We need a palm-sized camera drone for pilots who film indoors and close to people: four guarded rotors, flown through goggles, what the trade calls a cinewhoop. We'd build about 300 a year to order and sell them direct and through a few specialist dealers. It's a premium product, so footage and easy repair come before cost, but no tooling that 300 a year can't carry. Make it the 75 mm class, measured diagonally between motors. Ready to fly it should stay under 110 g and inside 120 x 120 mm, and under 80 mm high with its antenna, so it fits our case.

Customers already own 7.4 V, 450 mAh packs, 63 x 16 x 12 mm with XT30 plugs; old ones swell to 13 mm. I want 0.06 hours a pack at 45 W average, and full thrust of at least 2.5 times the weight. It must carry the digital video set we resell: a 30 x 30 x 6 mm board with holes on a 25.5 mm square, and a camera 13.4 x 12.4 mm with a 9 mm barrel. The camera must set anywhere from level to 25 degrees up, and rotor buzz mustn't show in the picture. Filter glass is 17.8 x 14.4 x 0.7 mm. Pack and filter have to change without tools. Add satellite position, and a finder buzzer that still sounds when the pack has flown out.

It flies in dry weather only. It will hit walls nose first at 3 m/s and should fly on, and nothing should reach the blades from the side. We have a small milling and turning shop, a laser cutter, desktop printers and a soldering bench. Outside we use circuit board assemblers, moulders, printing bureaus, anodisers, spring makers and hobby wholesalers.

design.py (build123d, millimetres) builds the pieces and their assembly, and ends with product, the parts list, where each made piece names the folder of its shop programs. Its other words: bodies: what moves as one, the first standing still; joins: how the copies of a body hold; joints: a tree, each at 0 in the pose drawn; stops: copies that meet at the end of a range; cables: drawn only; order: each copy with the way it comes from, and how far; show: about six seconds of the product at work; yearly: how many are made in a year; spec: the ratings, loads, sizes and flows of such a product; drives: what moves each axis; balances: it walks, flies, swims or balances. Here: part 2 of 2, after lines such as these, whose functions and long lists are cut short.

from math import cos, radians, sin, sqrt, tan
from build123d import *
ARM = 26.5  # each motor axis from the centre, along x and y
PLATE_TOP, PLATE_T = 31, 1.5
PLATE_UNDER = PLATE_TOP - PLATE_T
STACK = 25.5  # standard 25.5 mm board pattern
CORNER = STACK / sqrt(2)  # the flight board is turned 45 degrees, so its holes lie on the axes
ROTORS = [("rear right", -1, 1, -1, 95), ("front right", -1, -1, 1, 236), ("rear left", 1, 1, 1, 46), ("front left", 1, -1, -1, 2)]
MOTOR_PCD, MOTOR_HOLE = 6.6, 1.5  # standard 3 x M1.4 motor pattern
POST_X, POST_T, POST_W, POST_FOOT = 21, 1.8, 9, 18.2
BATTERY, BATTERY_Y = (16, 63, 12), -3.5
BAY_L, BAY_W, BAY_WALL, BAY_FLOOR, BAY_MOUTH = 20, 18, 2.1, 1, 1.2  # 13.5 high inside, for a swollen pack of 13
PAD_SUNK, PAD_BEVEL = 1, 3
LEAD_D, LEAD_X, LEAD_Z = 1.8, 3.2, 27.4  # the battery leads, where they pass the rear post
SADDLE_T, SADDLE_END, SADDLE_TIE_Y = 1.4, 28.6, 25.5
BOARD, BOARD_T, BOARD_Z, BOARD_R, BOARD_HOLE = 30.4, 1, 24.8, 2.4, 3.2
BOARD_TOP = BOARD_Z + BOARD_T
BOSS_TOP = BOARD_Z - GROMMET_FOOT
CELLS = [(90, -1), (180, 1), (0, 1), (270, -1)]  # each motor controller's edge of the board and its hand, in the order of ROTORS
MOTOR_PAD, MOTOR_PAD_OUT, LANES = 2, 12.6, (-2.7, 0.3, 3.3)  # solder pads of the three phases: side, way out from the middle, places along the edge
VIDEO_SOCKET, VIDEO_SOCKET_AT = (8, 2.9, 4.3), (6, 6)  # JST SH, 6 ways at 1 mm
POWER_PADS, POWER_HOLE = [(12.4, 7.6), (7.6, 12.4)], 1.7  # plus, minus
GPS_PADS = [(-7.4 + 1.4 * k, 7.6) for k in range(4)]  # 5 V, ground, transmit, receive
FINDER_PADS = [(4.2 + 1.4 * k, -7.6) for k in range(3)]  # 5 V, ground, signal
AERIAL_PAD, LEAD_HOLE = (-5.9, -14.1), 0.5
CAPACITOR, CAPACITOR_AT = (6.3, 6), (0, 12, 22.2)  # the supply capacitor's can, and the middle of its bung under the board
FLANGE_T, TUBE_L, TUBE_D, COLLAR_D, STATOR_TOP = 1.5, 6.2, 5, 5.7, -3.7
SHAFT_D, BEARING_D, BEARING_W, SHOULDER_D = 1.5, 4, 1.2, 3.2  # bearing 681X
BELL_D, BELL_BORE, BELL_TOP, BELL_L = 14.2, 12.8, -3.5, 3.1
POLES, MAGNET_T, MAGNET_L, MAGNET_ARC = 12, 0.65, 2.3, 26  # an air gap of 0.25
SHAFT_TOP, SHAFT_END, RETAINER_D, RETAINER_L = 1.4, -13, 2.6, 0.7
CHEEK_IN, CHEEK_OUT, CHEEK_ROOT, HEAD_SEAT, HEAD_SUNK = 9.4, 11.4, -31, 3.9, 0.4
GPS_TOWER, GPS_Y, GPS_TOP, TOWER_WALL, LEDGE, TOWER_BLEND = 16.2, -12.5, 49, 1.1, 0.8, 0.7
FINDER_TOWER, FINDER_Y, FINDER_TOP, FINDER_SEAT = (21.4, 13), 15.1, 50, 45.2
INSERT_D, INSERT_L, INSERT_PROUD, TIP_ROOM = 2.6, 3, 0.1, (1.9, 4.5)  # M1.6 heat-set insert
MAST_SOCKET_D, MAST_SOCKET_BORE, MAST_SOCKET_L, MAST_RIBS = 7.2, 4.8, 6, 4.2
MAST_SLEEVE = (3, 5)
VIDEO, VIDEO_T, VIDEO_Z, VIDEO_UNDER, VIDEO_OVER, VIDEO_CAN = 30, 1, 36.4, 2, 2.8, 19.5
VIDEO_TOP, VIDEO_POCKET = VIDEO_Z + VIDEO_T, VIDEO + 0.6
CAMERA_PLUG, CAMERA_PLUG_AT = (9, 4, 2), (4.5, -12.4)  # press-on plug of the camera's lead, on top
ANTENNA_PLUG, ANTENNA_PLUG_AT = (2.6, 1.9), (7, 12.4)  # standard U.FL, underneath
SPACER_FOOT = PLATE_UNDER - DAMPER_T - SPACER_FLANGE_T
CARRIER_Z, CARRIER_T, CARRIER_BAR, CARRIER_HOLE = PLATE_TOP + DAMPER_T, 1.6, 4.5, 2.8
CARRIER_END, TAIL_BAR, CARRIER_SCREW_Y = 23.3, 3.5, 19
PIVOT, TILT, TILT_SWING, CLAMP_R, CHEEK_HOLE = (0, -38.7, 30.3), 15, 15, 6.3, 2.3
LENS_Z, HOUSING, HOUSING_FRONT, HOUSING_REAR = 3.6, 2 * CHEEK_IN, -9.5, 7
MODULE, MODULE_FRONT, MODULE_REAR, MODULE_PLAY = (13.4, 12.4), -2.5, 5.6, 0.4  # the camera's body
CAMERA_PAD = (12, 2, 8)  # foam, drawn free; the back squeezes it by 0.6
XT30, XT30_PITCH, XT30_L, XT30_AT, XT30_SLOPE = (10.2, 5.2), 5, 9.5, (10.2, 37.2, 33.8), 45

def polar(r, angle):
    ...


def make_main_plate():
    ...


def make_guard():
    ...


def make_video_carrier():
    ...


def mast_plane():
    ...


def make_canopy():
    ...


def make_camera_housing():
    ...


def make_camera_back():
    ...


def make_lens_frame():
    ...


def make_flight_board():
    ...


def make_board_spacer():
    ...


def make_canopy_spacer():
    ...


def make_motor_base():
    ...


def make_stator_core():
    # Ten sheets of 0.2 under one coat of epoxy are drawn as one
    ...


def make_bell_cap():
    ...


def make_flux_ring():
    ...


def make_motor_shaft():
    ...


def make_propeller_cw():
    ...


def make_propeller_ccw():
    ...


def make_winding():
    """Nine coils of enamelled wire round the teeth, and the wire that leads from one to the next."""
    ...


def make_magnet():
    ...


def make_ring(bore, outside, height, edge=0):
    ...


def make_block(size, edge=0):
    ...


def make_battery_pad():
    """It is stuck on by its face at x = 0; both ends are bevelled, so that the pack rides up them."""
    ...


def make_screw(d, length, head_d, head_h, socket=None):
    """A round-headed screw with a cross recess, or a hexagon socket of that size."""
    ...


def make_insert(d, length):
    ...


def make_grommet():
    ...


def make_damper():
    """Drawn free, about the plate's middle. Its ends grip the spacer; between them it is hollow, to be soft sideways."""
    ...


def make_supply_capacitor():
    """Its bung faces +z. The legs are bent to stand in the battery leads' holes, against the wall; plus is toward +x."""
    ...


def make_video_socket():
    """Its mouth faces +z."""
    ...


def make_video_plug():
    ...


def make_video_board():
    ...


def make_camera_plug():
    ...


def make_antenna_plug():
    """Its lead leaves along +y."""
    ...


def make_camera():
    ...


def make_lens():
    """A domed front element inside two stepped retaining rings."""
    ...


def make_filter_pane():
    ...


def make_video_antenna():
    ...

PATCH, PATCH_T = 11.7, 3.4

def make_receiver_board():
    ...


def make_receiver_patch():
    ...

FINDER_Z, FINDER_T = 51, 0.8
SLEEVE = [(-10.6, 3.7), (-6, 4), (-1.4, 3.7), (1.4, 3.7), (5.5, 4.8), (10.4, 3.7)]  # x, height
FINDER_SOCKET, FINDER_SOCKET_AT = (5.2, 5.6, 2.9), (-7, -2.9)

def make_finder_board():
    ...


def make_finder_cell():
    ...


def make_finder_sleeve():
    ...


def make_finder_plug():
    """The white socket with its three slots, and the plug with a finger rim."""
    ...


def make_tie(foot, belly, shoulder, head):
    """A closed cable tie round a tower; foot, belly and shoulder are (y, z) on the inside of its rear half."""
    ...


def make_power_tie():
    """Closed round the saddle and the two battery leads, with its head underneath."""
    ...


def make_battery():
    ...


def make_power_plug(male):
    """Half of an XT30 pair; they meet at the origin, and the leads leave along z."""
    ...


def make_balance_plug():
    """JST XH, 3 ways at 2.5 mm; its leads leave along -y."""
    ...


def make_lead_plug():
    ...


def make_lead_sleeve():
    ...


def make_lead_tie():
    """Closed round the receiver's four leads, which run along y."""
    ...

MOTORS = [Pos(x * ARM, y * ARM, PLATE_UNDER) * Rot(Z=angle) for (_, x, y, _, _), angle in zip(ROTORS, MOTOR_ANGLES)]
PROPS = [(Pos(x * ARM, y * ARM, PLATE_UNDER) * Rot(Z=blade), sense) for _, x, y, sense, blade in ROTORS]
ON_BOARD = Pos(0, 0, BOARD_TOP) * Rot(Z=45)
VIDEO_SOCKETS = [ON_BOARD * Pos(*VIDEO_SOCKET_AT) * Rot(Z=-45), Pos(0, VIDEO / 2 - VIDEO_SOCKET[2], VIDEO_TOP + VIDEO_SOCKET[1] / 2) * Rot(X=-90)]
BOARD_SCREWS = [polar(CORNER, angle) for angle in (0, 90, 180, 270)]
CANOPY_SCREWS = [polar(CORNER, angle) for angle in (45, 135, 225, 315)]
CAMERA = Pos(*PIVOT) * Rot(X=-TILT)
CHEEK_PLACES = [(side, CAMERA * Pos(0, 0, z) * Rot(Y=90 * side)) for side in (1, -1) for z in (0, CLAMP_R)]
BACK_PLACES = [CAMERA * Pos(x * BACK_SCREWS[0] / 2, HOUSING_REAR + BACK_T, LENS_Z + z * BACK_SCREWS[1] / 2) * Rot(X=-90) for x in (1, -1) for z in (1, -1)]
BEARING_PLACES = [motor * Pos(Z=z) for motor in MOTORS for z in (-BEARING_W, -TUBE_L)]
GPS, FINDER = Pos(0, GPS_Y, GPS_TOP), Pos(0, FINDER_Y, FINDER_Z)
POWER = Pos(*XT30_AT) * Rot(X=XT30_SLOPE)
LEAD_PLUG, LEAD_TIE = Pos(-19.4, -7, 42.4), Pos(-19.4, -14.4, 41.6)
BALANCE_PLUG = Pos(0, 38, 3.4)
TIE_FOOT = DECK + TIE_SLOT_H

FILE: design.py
if __name__ == "__main__":
    base, core, winding, cap, ring, magnet = make_motor_base(), make_stator_core(), make_winding(), make_bell_cap(), make_flux_ring(), make_magnet()
    shaft, retainer = make_motor_shaft(), make_ring(SHAFT_D, RETAINER_D, RETAINER_L, 0.15)
    spacer, canopy_spacer, battery_pad = make_board_spacer(), make_canopy_spacer(), make_battery_pad()
    # A bearing's balls and cage are drawn as part of its rings
    outer_ring, inner_ring = make_ring(3, BEARING_D, BEARING_W, 0.2), make_ring(SHAFT_D, 2.9, BEARING_W)
    clockwise, anticlockwise = make_propeller_cw(), make_propeller_ccw()
    motor_screw, frame_screw, canopy_screw = make_screw(1.4, 3, 2.5, 0.6), make_screw(1.6, 12, 3, 1.1), make_screw(1.6, 14, 3.2, 1.3)
    cheek_screw, small_screw = make_screw(2, 4, 3.5, 1.3, socket=1.3), make_screw(1.4, 5, 2.5, 0.6)
    canopy_insert, camera_insert, grommet, damper = make_insert(1.6, INSERT_L), make_insert(2, 2.5), make_grommet(), make_damper()
    video_socket, video_plug = make_video_socket(), make_video_plug()
    receiver_tie = make_tie((GPS_TOWER / 2 + 0.05, TIE_FOOT), (8.7, GPS_TOP), (PATCH / 2, GPS_TOP + PATCH_T), (8.2, 54))
    finder_tie = make_tie((FINDER_TOWER[1] / 2 + 0.05, TIE_FOOT), (7.2, FINDER_TOP + 0.5), (4.2, FINDER_Z + SLEEVE[2][1]), (2, 57.2))
    assembly = Compound(children=[
        Location() * make_guard(),  # Guard-1
        Pos(Z=PLATE_UNDER) * make_main_plate(),  # Main plate-1
        Location() * make_canopy(),  # Canopy-1
        ON_BOARD * Pos(Z=-BOARD_T) * make_flight_board(),  # Flight board-1
        Pos(*CAPACITOR_AT) * make_supply_capacitor(),  # Supply capacitor-1
        *[Pos(x, y, BOSS_TOP) * grommet for x, y in BOARD_SCREWS],  # Grommet
        *[Pos(x, y, BOSS_TOP) * spacer for x, y in BOARD_SCREWS],  # Board spacer
        *[Pos(x, y, PLATE_TOP) * frame_screw for x, y in BOARD_SCREWS],  # Frame screw
        *[place * video_socket for place in VIDEO_SOCKETS],  # Video socket
        *[place * video_plug for place in VIDEO_SOCKETS],  # Video plug
        *[motor * base for motor in MOTORS],  # Motor base
        *[motor * core for motor in MOTORS],  # Stator core
        *[motor * winding for motor in MOTORS],  # Winding
        *[place * outer_ring for place in BEARING_PLACES],  # Bearing outer ring
        *[place * inner_ring for place in BEARING_PLACES],  # Bearing inner ring
        *[motor * shaft for motor in MOTORS],  # Motor shaft
        *[motor * retainer for motor in MOTORS],  # Shaft retainer
        *[motor * cap for motor in MOTORS],  # Bell cap
        *[motor * Pos(Z=BELL_TOP) * ring for motor in MOTORS],  # Flux ring
        *[motor * Rot(Z=360 / POLES * k) * magnet for motor in MOTORS for k in range(POLES)],  # Magnet
        *[motor * Pos(*polar(MOTOR_PCD / 2, angle), PLATE_T) * motor_screw for motor in MOTORS for angle in (0, 120, 240)],  # Motor screw
        *[place * clockwise for place, sense in PROPS if sense < 0],  # Propeller CW
        *[place * anticlockwise for place, sense in PROPS if sense > 0],  # Propeller CCW
        Pos(Z=CARRIER_Z) * make_video_carrier(),  # Video carrier-1
        *[Pos(side * STACK / 2, CARRIER_SCREW_Y, CARRIER_Z) * Rot(X=180) * small_screw for side in (1, -1)],  # Carrier screw
        Pos(Z=VIDEO_Z) * make_video_board(),  # Video board-1
        Pos(*CAMERA_PLUG_AT, VIDEO_TOP) * make_camera_plug(),  # Camera plug-1
        Pos(*ANTENNA_PLUG_AT, VIDEO_Z) * make_antenna_plug(),  # Antenna plug-1
        *[Pos(x, y, PLATE_TOP - PLATE_T / 2) * damper for x, y in CANOPY_SCREWS],  # Damper
        *[Pos(x, y, SPACER_FOOT) * canopy_spacer for x, y in CANOPY_SCREWS],  # Canopy spacer
        *[Pos(x, y, VIDEO_TOP) * Rot(X=180) * canopy_insert for x, y in CANOPY_SCREWS],  # Canopy insert
        *[Pos(x, y, SPACER_FOOT) * Rot(X=180) * canopy_screw for x, y in CANOPY_SCREWS],  # Canopy screw
        mast_plane().location * make_video_antenna(),  # Video antenna-1
        mast_plane().location * Pos(Z=-MAST_SOCKET_L) * make_ring(*MAST_SLEEVE, MAST_SOCKET_L),  # Antenna sleeve-1
        CAMERA * make_camera_housing(),  # Camera housing-1
        CAMERA * make_camera_back(),  # Camera back-1
        CAMERA * make_camera(),  # Camera-1
        CAMERA * Pos(0, HOUSING_REAR - CAMERA_PAD[1] / 2, LENS_Z - 1.5) * make_block(CAMERA_PAD),  # Camera pad-1
        CAMERA * Pos(Z=LENS_Z) * make_lens(),  # Lens-1
        CAMERA * make_lens_frame(),  # Lens frame-1
        CAMERA * make_filter_pane(),  # Filter pane-1
        *[place * small_screw for place in BACK_PLACES],  # Back screw
        *[place * Pos(Z=CHEEK_IN) * camera_insert for _, place in CHEEK_PLACES],  # Camera insert
        *[place * Pos(Z=CHEEK_OUT - HEAD_SUNK) * cheek_screw for _, place in CHEEK_PLACES],  # Cheek screw
        GPS * make_receiver_board(),  # Receiver board-1
        GPS * make_receiver_patch(),  # Receiver patch-1
        Pos(Y=GPS_Y) * receiver_tie,  # Receiver tie-1
        FINDER * make_finder_board(),  # Finder board-1
        FINDER * make_finder_cell(),  # Finder cell-1
        FINDER * make_finder_sleeve(),  # Finder sleeve-1
        FINDER * make_finder_plug(),  # Finder plug-1
        Pos(Y=FINDER_Y) * finder_tie,  # Finder tie-1
        LEAD_PLUG * make_lead_plug(),  # Lead plug-1
        LEAD_PLUG * Pos(Y=4.05) * make_lead_sleeve(),  # Lead sleeve-1
        LEAD_TIE * make_lead_tie(),  # Lead tie-1
        Pos(0, BATTERY_Y, BAY_FLOOR) * make_battery(),  # Battery-1
        *[Rot(Z=angle) * Pos(-BAY_W / 2 - PAD_SUNK, 0, BAY_FLOOR + BATTERY[2] / 2) * battery_pad for angle in (180, 0)],  # Battery pad
        Pos(0, SADDLE_TIE_Y, LEAD_Z - LEAD_D / 2 - SADDLE_T) * make_power_tie(),  # Power tie-1
        BALANCE_PLUG * make_balance_plug(),  # Balance plug-1
        POWER * make_power_plug(True),  # Power plug-1
        POWER * make_power_plug(False),  # Battery plug-1
    ])


def copies(name, count, first=1):
    return [f"{name}-{k}" for k in range(first, first + count)]


def made(material, finish, folder):
    return {"folder": folder, "material": material, "finish": finish}


def bought(name, finish, material, grams=None, **more):
    return {"bought": name, "finish": finish, "material": material, **({"grams": grams} if grams else {}), **more}


def thread(male, d, pitch, start, end, at=(0, 0)):
    return {"male": male, "d": d, "pitch": pitch, "from": [*at, start], "to": [*at, end]}


def xyz(place, *point):
    return [round(v, 2) for v in (place * Pos(*point)).position]


def way(place, *direction):
    return [round(b - a, 3) for a, b in zip(place.position, (place * Pos(*direction)).position)]


BLACK, WHITE = "#17191c plastic", "#eceae2 plastic"
MOTOR = "brushless motor 1102, 14000 rpm/V, 7.4 V 48 W peak, balanced, with 0.2 mm laminations, N52SH magnets, ball bearings and leads"
PROPELLER = "propeller 40 mm, 3 blades, push fit on a 1.5 mm shaft"
SMALL_SCREW = bought("thread-forming screw for plastics 1.4 x 5, cross recess", "blackened steel", "steel", threads=[thread(True, 1.4, -0.45, 0, -5)])
CAMERA_UNIT = "digital FPV camera module, 1/2 inch sensor, with wide lens"
RECEIVER = "satellite receiver module M10, 5 V 0.2 W, with ceramic patch antenna"
FINDER_UNIT = "finder buzzer module, 5 V 0.3 W, with its own 40 mAh cell, charger and protection"
LEAD_UNIT = "in-line plug and socket, JST SH 4 ways, with shrink sleeve"

pieces = {
    "Main plate": made("aluminium 7075-T6", "#24262a anodised aluminium", "main_plate"),
    "Guard": made("PA12", "#101215 plastic", "guard"),
    "Canopy": made("PA12", "#dfe7ec plastic", "canopy"),
    "Video carrier": made("PA12", BLACK, "video_carrier"),
    "Camera housing": made("PA12", BLACK, "camera_housing"),
    "Camera back": made("PA12", BLACK, "camera_back"),
    "Lens frame": made("PA12", BLACK, "lens_frame"),
    "Flight board": made("FR4", "black plastic", "flight_board"),
    "Board spacer": made("brass C360", "brass", "board_spacer"),
    "Canopy spacer": made("brass C360", "brass", "canopy_spacer"),
    "Motor base": bought(MOTOR, "#2a2c30 anodised aluminium", "aluminium 6061-T6",
                         threads=[thread(False, 1.4, 0.3, 0, -FLANGE_T, polar(MOTOR_PCD / 2, angle)) for angle in (0, 120, 240)]),
    "Stator core": bought(MOTOR, "#7f8f62 paint", "steel"),
    "Winding": bought(MOTOR, "copper", "copper", 0.4),
    "Bearing outer ring": bought(MOTOR, "steel", "bearing steel 100Cr6"),
    "Bearing inner ring": bought(MOTOR, "steel", "bearing steel 100Cr6"),
    "Motor shaft": bought(MOTOR, "stainless steel", "stainless steel 420"),
    "Shaft retainer": bought(MOTOR, "steel", "steel"),
    "Bell cap": bought(MOTOR, "#d9662b anodised aluminium", "aluminium 6061-T6"),
    "Flux ring": bought(MOTOR, "blackened steel", "steel"),
    "Magnet": bought(MOTOR, "chrome", "neodymium", 0.031),
    "Propeller CW": bought(f"{PROPELLER}, clockwise", "clear", "PC"),
    "Propeller CCW": bought(f"{PROPELLER}, anticlockwise", "clear", "PC"),
    "Motor screw": bought("wafer head screw M1.4 x 3, cross recess, with thread-lock patch", "blackened steel", "steel", threads=[thread(True, 1.4, 0.3, 0, -3)]),
    "Frame screw": bought("thread-forming screw for plastics 1.6 x 12, cross recess", "zinc steel", "steel", threads=[thread(True, 1.6, -0.64, 0, -12)]),
    "Back screw": SMALL_SCREW,
    "Carrier screw": SMALL_SCREW,
    "Canopy screw": bought("pan head screw M1.6 x 14, cross recess, with thread-lock patch", "zinc steel", "steel", threads=[thread(True, 1.6, 0.35, 0, -14)]),
    "Cheek screw": bought("button head screw M2 x 4, hexagon socket 1.3, with thread-lock patch", "chrome", "stainless steel 304", threads=[thread(True, 2, 0.4, 0, -4)]),
    "Canopy insert": {"bought": "INSERT M1.6x3"},
    "Camera insert": {"bought": "INSERT M2x2.5"},
    "Grommet": bought("flight board grommet, silicone, 4.2 x 6.2", "black rubber", "silicone"),
    "Damper": bought("damper grommet, silicone 30 Shore A, 5.2 x 5.1, for a 3.6 hole in a 1.5 plate", "black rubber", "silicone"),
    "Antenna sleeve": bought("silicone tube 3 x 5, cut to 6", "black rubber", "silicone"),
    "Battery pad": bought("self-adhesive microcellular polyurethane foam pad 16 x 9 x 3, with bevelled ends", "black rubber", "foam"),
    "Camera pad": bought("self-adhesive EVA foam pad 12 x 8 x 2", "black rubber", "foam"),
    "Supply capacitor": bought("polymer electrolytic capacitor 100 uF 16 V, 24 milliohm, 105 C, radial, 6.3 x 6", "aluminium", "aluminium", 0.3),
    "Video socket": bought("socket JST SH, 6 ways", WHITE, "PA6", 0.1),
    "Video plug": bought("plug JST SHR-06V", WHITE, "PA6", 0.05),
    "Video board": bought("digital video transmitter module 5.8 GHz, 3.7 to 13.2 V, 4 W, 30 x 30 x 6, with shield cans, low power until armed and a cut-out when hot",
                          "#222428 paint", "FR4", 5.1),
    "Camera plug": bought("press-on micro-coaxial plug, on the camera's lead", "steel", "PA6", 0.1),
    "Antenna plug": bought("plug U.FL, on the antenna's lead", "brass", "brass C260", 0.05),
    "Video antenna": bought("antenna 5.8 GHz, sleeved dipole with coaxial lead", "#23272d plastic", "PVC", 0.8),
    "Camera": bought(CAMERA_UNIT, BLACK, "PC", 2.9),
    "Lens": bought(CAMERA_UNIT, "#3b3550 paint", "glass", 0.2),
    "Filter pane": bought("UV filter glass, 17.8 x 14.4 x 0.7", "clear", "glass"),
    "Receiver board": bought(RECEIVER, BLACK, "FR4", 0.9),
    "Receiver patch": bought(RECEIVER, "#6b4632 paint", "ceramic", 1.7),
    "Finder board": bought(FINDER_UNIT, BLACK, "FR4", 1),
    "Finder cell": bought(FINDER_UNIT, "#9a7d2a plastic", "aluminium", 1.4),
    "Finder sleeve": bought(FINDER_UNIT, "#a9b8c9 plastic", "PVC", 0.15),
    "Finder plug": bought(FINDER_UNIT, WHITE, "PA6", 0.15),
    "Receiver tie": bought("cable tie 2.5 x 100, trimmed", "black plastic", "PA6"),
    "Finder tie": bought("cable tie 2.5 x 100, trimmed", "black plastic", "PA6"),
    "Lead tie": bought("cable tie 1.8 x 60, trimmed", "black plastic", "PA6"),
    "Power tie": bought("cable tie 1.8 x 60, trimmed", "black plastic", "PA6"),
    "Lead plug": bought(LEAD_UNIT, WHITE, "PA6", 0.15),
    "Lead sleeve": bought(LEAD_UNIT, "black rubber", "PVC", 0.05),
    "Battery": bought("lithium-polymer battery 2S 7.4 V 450 mAh 75C, 63 x 16 x 12", "#55575b plastic", "aluminium", 26),
    "Balance plug": bought("plug JST XHP-3, on the battery's charging lead", WHITE, "PA6", 0.25),
    "Power plug": bought("plug XT30U-M, 15 A, 30 A peak", BLACK, "PA6", 0.9),
    "Battery plug": bought("socket XT30U-F, 15 A, 30 A peak", BLACK, "PA6", 0.9),
}

TOP, BELOW = [0, 0, 1], [0, 0, -1]
FORWARD, BACKWARD = way(CAMERA, 0, -1, 0), way(CAMERA, 0, 1, 0)
bodies, joins, joints, drives, motors, propellers = {"frame": []}, [], [], [], [], []
for k, (name, x, y, sense, _) in enumerate(ROTORS):
    fixed = [*(f"{piece}-{k + 1}" for piece in ("Motor base", "Stator core", "Winding")), *copies("Bearing outer ring", 2, 2 * k + 1)]
    bell = [*(f"{piece}-{k + 1}" for piece in ("Motor shaft", "Shaft retainer", "Bell cap", "Flux ring")),
            *copies("Bearing inner ring", 2, 2 * k + 1), *copies("Magnet", POLES, k * POLES + 1)]
    propellers.append(f"Propeller {'CW' if sense < 0 else 'CCW'}-{sum(rotor[3] == sense for rotor in ROTORS[:k + 1])}")
    motors.append(fixed + bell)
    bodies[f"{name} rotor"] = [*bell, propellers[k]]
    joints.append({"name": name, "type": "hinge", "on": "frame", "moves": f"{name} rotor", "at": [x * ARM, y * ARM, PLATE_UNDER + STATOR_TOP], "axis": [0, 0, sense]})
    # 0.68 mN m an ampere, less 0.6 to 0.9 A of idle current: 3.3 A steady, 5.5 A peak. The propeller asks the peak near 65,000 rpm, where it
    # lifts 0.75 to 0.8 N for a few seconds; a hover asks 1 mN m and 2 A, and the 2.5 W of loss go with the propeller's wash
    drives.append({"joint": name, "by": [f"Winding-{k + 1}", f"Flux ring-{k + 1}"], "rated": 0.0018, "peak": 0.0031, "speed": 65000 * 6})
    joins.append([propellers[k], f"Motor shaft-{k + 1}", "press"])

bodies["camera"] = ["Camera housing-1", "Camera back-1", "Camera-1", "Camera pad-1", "Lens-1", "Lens frame-1", "Filter pane-1",
                    *copies("Back screw", 4), *copies("Camera insert", 4), *copies("Cheek screw", 4)]
joints.append({"name": "camera tilt", "type": "hinge", "on": "frame", "moves": "camera", "at": list(PIVOT), "axis": [-1, 0, 0],
               "range": [-TILT_SWING, TILT_SWING], "holds_by": ["Cheek screw-2", "Canopy-1"]})
# The inserts are melted in, not pressed cold
joins += [[insert, "Canopy-1", "press"] for insert in copies("Canopy insert", 4)] + [[insert, "Camera housing-1", "press"] for insert in copies("Camera insert", 4)]
# These plugs are held by their spring contacts, which aren't drawn
joins += [["Video plug-1", "Video socket-1", "press"], ["Video plug-2", "Video socket-2", "press"], ["Battery plug-1", "Power plug-1", "press"],
          ["Camera plug-1", "Video board-1", "press"], ["Antenna plug-1", "Video board-1", "press"]]
# The battery slides in by hand up to its stop, and the pads keep it there by friction; it has no joint of its own
joins += [[pad, "Guard-1", "glue"] for pad in copies("Battery pad", 2)]
joins += [[f"Canopy spacer-{k}", f"Damper-{k}", "press"] for k in range(1, 5)]
# The capacitor's legs are sleeved and soldered in with the battery's leads; a bead of neutral-cure silicone then beds its can to the board
joins += [["Supply capacitor-1", "Flight board-1", "solder"]]
joins += [["Video socket-1", "Flight board-1", "solder"], ["Video socket-2", "Video board-1", "solder"],
          ["Antenna sleeve-1", "Canopy-1", "press"], ["Video antenna-1", "Antenna sleeve-1", "press"], ["Camera pad-1", "Camera back-1", "glue"],
          ["Lens frame-1", "Camera housing-1", "snap"], ["Filter pane-1", "Lens frame-1", "glue"],
          ["Receiver tie-1", "Canopy-1", "tie"], ["Receiver tie-1", "Receiver patch-1", "tie"],
          ["Finder tie-1", "Canopy-1", "tie"], ["Finder tie-1", "Finder sleeve-1", "tie"], ["Power tie-1", "Guard-1", "tie"],
          ["Lens-1", "Camera-1", "glue"], ["Receiver patch-1", "Receiver board-1", "solder"],
          ["Finder cell-1", "Finder board-1", "glue"], ["Finder plug-1", "Finder board-1", "solder"]]

order = [
    {"group": "drive plate", "steps": [
        {"put": ["Main plate-1"]}, {"put": copies("Damper", 4), "from": TOP, "travel": 6}, {"put": copies("Canopy spacer", 4), "from": BELOW, "travel": 10},
        *({"put": motor, "from": BELOW, "travel": 10} for motor in motors), {"put": copies("Motor screw", 12), "from": TOP, "travel": 6}]},
    {"group": "flight stack", "steps": [  # with the leads of battery, receiver, finder and aerial soldered on
        {"put": ["Flight board-1"]}, {"put": ["Video socket-1"], "from": TOP, "travel": 6}, {"put": ["Supply capacitor-1"], "from": BELOW, "travel": 6},
        {"put": copies("Grommet", 4), "from": TOP, "travel": 8}, {"put": copies("Board spacer", 4), "from": TOP, "travel": 8}]},
    {"group": "padded back", "steps": [{"put": ["Camera back-1"]}, {"put": ["Camera pad-1"], "from": FORWARD, "travel": 5}]},
    {"group": "camera head", "steps": [
        {"put": ["Camera housing-1"]},
        *({"put": [f"Camera insert-{k + 1}"], "from": [side, 0, 0], "travel": 5} for k, (side, _) in enumerate(CHEEK_PLACES)),
        {"put": ["Camera-1", "Lens-1"], "from": BACKWARD, "travel": 22}, {"put": ["@padded back"], "from": BACKWARD, "travel": 5},
        {"put": copies("Back screw", 4), "from": BACKWARD, "travel": 8}]},
    {"group": "filter", "steps": [{"put": ["Lens frame-1"]}, {"put": ["Filter pane-1"], "from": FORWARD, "travel": 5}]},
    {"group": "video unit", "steps": [  # the board is sold with its socket on
        {"put": ["Video board-1"]}, {"put": ["Video socket-2"], "from": TOP, "travel": 6}, {"put": ["Video plug-2"], "from": [0, 1, 0], "travel": 6},
        {"put": ["Camera plug-1"], "from": TOP, "travel": 6}]},
    {"group": "top", "steps": [  # board and camera are plugged together on the bench and go in side by side; the carrier's screws keep the board in
        {"put": ["Canopy-1"]}, {"put": copies("Canopy insert", 4), "from": BELOW, "travel": 18},
        *({"put": [piece], "from": way(mast_plane().location, 0, 0, 1), "travel": 12} for piece in ("Antenna sleeve-1", "Video antenna-1")),
        {"put": ["@video unit", "@camera head"], "from": BELOW, "travel": 24},
        *({"put": [f"Cheek screw-{k + 1}"], "from": [side, 0, 0], "travel": 6} for k, (side, _) in enumerate(CHEEK_PLACES)),
        {"put": ["Antenna plug-1"], "from": BELOW, "travel": 4},
        {"put": ["Video carrier-1"], "from": BELOW, "travel": 16}, {"put": copies("Carrier screw", 2), "from": BELOW, "travel": 16}]},
    {"put": ["Guard-1"]},
    *({"put": [pad], "path": [[-side * 4, 0, 0], [0, 45, 0]]} for pad, side in zip(copies("Battery pad", 2), (1, -1))),
    {"put": ["@flight stack", "Power plug-1"], "from": TOP, "travel": 12},
    {"put": ["Power tie-1"], "in_place": "tied"},
    {"put": ["@drive plate"], "from": TOP, "travel": 18},  # the motors' leads are then soldered through its window
    {"put": copies("Frame screw", 4), "from": TOP, "travel": 14},
    {"put": ["Video plug-1"], "from": TOP, "travel": 8},  # its harness lets the top be held 35 above its place
    {"put": ["@top"], "from": TOP, "travel": 35},
    {"put": copies("Canopy screw", 4), "from": BELOW, "travel": 44},
    {"put": ["@filter"], "from": FORWARD, "travel": 6},
    {"put": ["Receiver board-1", "Receiver patch-1"], "from": TOP, "travel": 8},
    {"put": ["Finder board-1", "Finder cell-1", "Finder sleeve-1", "Finder plug-1"], "from": TOP, "travel": 12},
    {"put": ["Receiver tie-1", "Finder tie-1"], "in_place": "tied"},
    {"put": ["Lead plug-1", "Lead sleeve-1"], "from": [-1, 0, 0], "travel": 10},
    {"put": ["Lead tie-1"], "in_place": "tied"},
    {"put": propellers, "from": BELOW, "travel": 22},
    {"put": ["Battery-1", "Balance plug-1"], "from": [0, 1, 0], "travel": 70},
    {"put": ["Battery plug-1"], "from": way(POWER, 0, 0, -1), "travel": 5.5},
]


def cable(d, colour, *points):
    """A lead through these points; a point that begins with a body's name moves with that body."""
    spots = [(p[0], Vector(*p[1:])) if isinstance(p[0], str) else ("frame", Vector(*p)) for p in points]
    at = [spot for _, spot in spots]
    steps = [(b - a).normalized() for a, b in zip(at, at[1:])]
    ways = [(before + after).normalized() for before, after in zip(steps[:1] + steps, steps + steps[-1:])]
    return {"d": d, "finish": f"{colour} plastic", "through": [[body, [round(v, 2) for v in spot], [round(v, 3) for v in w]] for (body, spot), w in zip(spots, ways)]}


# Rails, and what hangs on them
#   Battery 7.4 V, 23 A peak (27 A from a fresh pack): XT30 and 20 AWG leads, tied to the guard, to J1; all of it returns through shunt R90, which U1 reads.
#     The supply capacitor across J1 damps the leads' ringing as the pack is plugged in, and takes the bridges' ripple.
#     Pulling the XT30 is the hard stop; the radio's arming switch is the soft one. As on all such craft there is no main fuse, and the pack has
#     no chip against deep discharge: U1 measures its voltage, and warns in the goggles and by the finder.
#     Motors 1 to 4, 5.5 A peak each (6.5 A from a fresh pack): three half bridges of 12 A switches each (Q11 to Q46) behind gate drivers U21 to U24,
#       commutated without sensors by U11 to U14, which cut a blocked motor off; three 26 AWG leads each, soldered to pads J11 to J14.
#     Video board and camera, 0.55 A, behind the 1.25 A fuse F1: six-way harness from J2 (supply, ground, transmit, receive, ground, radio data);
#       coaxial leads with press-on plugs to camera and antenna.
#   5 V, 2 A from converter U4, or from USB, each through a diode: satellite receiver, 40 mA, by four leads from J3; finder buzzer, 60 mA, by three leads from J4.
#   3.3 V, 0.5 A from regulator U5: processor U1, inertial sensor U2, log memory U3, 2.4 GHz receiver U6 with its wire aerial on J5.
#   There is no brake, encoder or fan.
RED, YELLOW, GREEN, BLUE = "#d8323c", "#e3cc2e", "#1aa37f", "#2a8fd0"
for_motors = []
for motor, (angle, hand) in zip(MOTORS, CELLS):  # the leads run under the arm and round the damper, clear of its screw
    cell = ON_BOARD * Rot(Z=angle)
    for k, lane in enumerate(LANES):
        s = hand * (k - 1)
        for_motors.append(cable(1, "black", xyz(motor, -4.2, s, -2.8), xyz(motor, -6, s, -1.9), xyz(motor, -9, s, -1),
                                xyz(motor, -14, 1.1 * s - 2.8 * hand, -1.4), xyz(cell, CORNER + 0.2, 1.1 * s - 5 * hand, 1.3),
                                xyz(cell, BOARD / 2 - 0.7, hand * (1.8 * k - 4.2), 0.8), xyz(cell, MOTOR_PAD_OUT, hand * lane, 0.5)))
(plus_x, pad_y, _), (minus_x, _, _) = (xyz(ON_BOARD, *pad, 0) for pad in POWER_PADS)
to_saddle = lambda x, side: [(x, pad_y, BOARD_TOP), (x, pad_y + 1.6, LEAD_Z - 0.3), (side * LEAD_X, POST_X - 1, LEAD_Z), (side * LEAD_X, SADDLE_TIE_Y, LEAD_Z), (side * LEAD_X, SADDLE_END, LEAD_Z)]
plus, minus = (lambda z, pole=pole: xyz(POWER, pole * XT30_PITCH / 2, 0, z) for pole in (1, -1))
to_plus, to_minus = [(12.6, 27.2, 44.4), plus(XT30_L)], [(6.4, 28.2, 42.8), minus(XT30_L)]
for_power = [
    cable(LEAD_D, RED, *to_saddle(plus_x, 1), (1, 34.6, 28.2), (-5.6, 36, 31), (-11, 32, 38.6), (-10.6, 27.4, 45), (-4, 25.6, 47.6), (4, 25.6, 47.6), (9.6, 25.6, 47.2), *to_plus),
    cable(LEAD_D, "black", *to_saddle(minus_x, -1), (-3.8, 32.2, 29.4), (-7.4, 31, 35), (-8, 28, 41), (-3.6, 26.2, 44.4), (2.4, 26.5, 44.6), *to_minus)]
for colour, pole, side, end in ((RED, plus, 1, to_plus), ("black", minus, -1, to_minus)):
    for_power += [
        cable(2.9, colour, *end),  # shrink sleeves, drawn as thicker leads
        cable(2.9, "black", pole(-XT30_L), pole(-XT30_L - 3)),
        cable(LEAD_D, colour, pole(-XT30_L), pole(-XT30_L - 3), (7 + 2.3 * side, 50, 19), (4 + 2 * side, 47.6, 12), (1 + 2 * side, 39, 7.7),
              (2 * side, BATTERY_Y + BATTERY[1] / 2, 7))]
for k, colour in ((-1, "black"), (0, "white"), (1, RED)):
    for_power.append(cable(1, colour, (1.5 * k, BATTERY_Y + BATTERY[1] / 2, 4), xyz(BALANCE_PLUG, 2.5 * k, -3.75, 0)))
for_video = []
for k in range(6):  # 58 long: a service loop lies folded between the two boards
    x = 2.5 - k  # pin 1, the supply, lies toward +x in both sockets
    low, high = (xyz(place, x, 0.15, VIDEO_SOCKET[2] + 1) for place in VIDEO_SOCKETS)
    loop = [(low[1] - 0.6, 32.3), (low[1] - 2.8, 32.7), (0, 31), (-6, 29.7), (-9.4, 31.6), (-6, 33.7), (4, 33.8), (17, 33.8), (20.4, 36), (18.4, high[2])]
    for_video.append(cable(0.55, (RED, "black", "white", "grey", "#7a5230", YELLOW)[k], low, *((x, y, z) for y, z in loop), high))
# The camera's lead curves aside, and so has slack for the whole tilt
plug_x, plug_y = CAMERA_PLUG_AT[0], CAMERA_PLUG_AT[1] - CAMERA_PLUG[1] / 2
to_camera = [("camera", *xyz(CAMERA, 0, MODULE_REAR, LENS_Z + 5)), ("camera", *xyz(CAMERA, -0.6, HOUSING_REAR + 1.5, LENS_Z + 5.8)),
             (-2, -24, 38.9), (-1, -20.2, 39.8), (3, -17.4, 39.2), (plug_x, plug_y, VIDEO_TOP + 1.1)]
plug_x, plug_y, plug_z = ANTENNA_PLUG_AT[0], ANTENNA_PLUG_AT[1] + ANTENNA_PLUG[0], VIDEO_Z - ANTENNA_PLUG[1] + 0.6
for_video += [
    cable(2, "black", *to_camera), cable(1.2, "white", *to_camera),  # the screen, and the cores inside it
    cable(0.9, "black", xyz(mast_plane().location, 0, 0, -MAST_SOCKET_L), (0, 29.8, 34.2), (0, 27, 34.1), (0.4, 23.8, 35.1), (4, 21.6, 35.4), (plug_x, 18, plug_z), (plug_x, plug_y, plug_z))]
# The leads of receiver and finder come down outside the canopy, and through the notches of the plate's window
for_receiver = []
for k, (near, far, rank, pad) in enumerate(((RED, RED, 2, 0), (YELLOW, YELLOW, 0, 2), ("white", GREEN, 1, 3), (BLUE, "black", 3, 1))):
    x, y, _ = xyz(ON_BOARD, *GPS_PADS[pad], 0)
    lift, (u, w) = rank - 1.8, ((0.55, 0.55), (-0.55, 0.55), (0.55, -0.55), (-0.55, -0.55))[k]
    out, back = rank % 2 - 0.5, rank // 2 - 0.5  # two by two in the notch
    for_receiver += [
        cable(1.1, near, (-6.4, -15.6 + k, GPS_TOP + 0.6), (-9, -16.4 + k, 50 - 0.15 * k), (-13, -19 + 0.3 * k, 48.6 - 0.9 * k),
              (-16.2 - 0.5 * k, -20, 46.4 - 0.8 * k), xyz(LEAD_TIE, u + 0.3, -3.4, w + 1), xyz(LEAD_TIE, u, 0, w), xyz(LEAD_PLUG, u, -2.7, w)),
        cable(1, far, xyz(LEAD_PLUG, 0, 5.3, lift), (-19.6, 1.5 - 0.5 * lift, 45 + lift), (-19.8, 6, 45.6 + lift), (-19.8, 9.8 + lift, 42), (-19.8 - out, 8 + lift, 37),
              (-18.2 - out, 3.8 + back, 32.4), (-17.8 - out, 3.7 + back, 29.6), (-15.2, 3.6 + back, 27.9 - out - back), (x - 1.6, y + 0.8, 27.8 - 2 * back), (x, y, BOARD_TOP))]
for_finder = [cable(0.7, RED, xyz(FINDER, 9.2, -3, -0.55), xyz(FINDER, 9.9, -1.6, -0.55), xyz(FINDER, 10.1, 3, -0.5), xyz(FINDER, 9.8, 4.6, 0))]  # its own cell's lead
for colour, pad, s in ((RED, 0, 0.85), (GREEN, 2, 0), ("black", 1, -0.85)):  # they cross the board, and wrap round its left edge to their pads
    x, y, _ = xyz(ON_BOARD, *FINDER_PADS[pad], 0)
    for_finder.append(cable(0.8, colour, xyz(FINDER, FINDER_SOCKET_AT[0] - 4.1, FINDER_SOCKET_AT[1] + s, 2.4), (-13.4 - 0.6 * s, 11.4 + 0.4 * s, 52.6 + 0.7 * s), (-14.8 - s, 9.6, 48),
                            (-17.6 - 0.6 * s, 8 + 0.8 * s, 43.6), (-17.8, 4 + s, 39.4 - 0.5 * s), (-17.8, -2.6 + s, 34.4 - 0.5 * s), (-17.6, -4 + s, 30.4), (-14.6, -4.8 + s, 28.2),
                            (0, -6.6 + s, 27.9), (11, -6 + s, 28.4), (16.2, -5 + s, 28.8), (20.2, -5.8 + s, 26.8), (19.6, -5.8 + s, 23.4), (14, -4.4 + s, 22.4 + 0.5 * s),
                            (x + 1.2, y - 0.4, 23 + 0.5 * s), (x, y, BOARD_Z)))
aerial = cable(0.3, "#b9a48a", xyz(ON_BOARD, *AERIAL_PAD, 0), (6.6, -14.6, 27.2), (11, -17.8, 27.4), (15.2, -20.6, 29), (17.8, -19.8, 31.6), (21, -18.2, 31.6), (25, -20, 30.6), (27.2, -20.6, 28.8),
               (28, -17.4, 28.2))  # a quarter wave long
cables = [*for_motors, *for_power, *for_video, *for_receiver, *for_finder, aerial]

product = {
    "name": "FPV cinewhoop micro drone, 75 mm",
    "yearly": 300,
    "pieces": pieces, "bodies": bodies, "joins": joins, "joints": joints, "drives": drives, "cables": cables, "order": order,
    "stops": [{"joint": "camera tilt", "at": end, "between": ["Cheek screw-2", "Canopy-1"]} for end in (-TILT_SWING, TILT_SWING)],
    "balances": True,
    "show": [{"move": {"camera tilt": -12}, "seconds": 0.8}, {"move": {"camera tilt": 12}, "seconds": 1},
             {"move": {name: 360 for name, *_ in ROTORS}, "seconds": 1.2, "steady": True},
             {"move": {name: 3240 for name, *_ in ROTORS}, "seconds": 3, "steady": True}],
    "spec": {"grams": 90, "size": [103, 107, None], "volts": 7.4, "watts": 45, "run_hours": 0.06,
             "loads": [{"on": "Motor base-4", "newtons": 0.8, "way": TOP}]},  # a rotor's full thrust
}
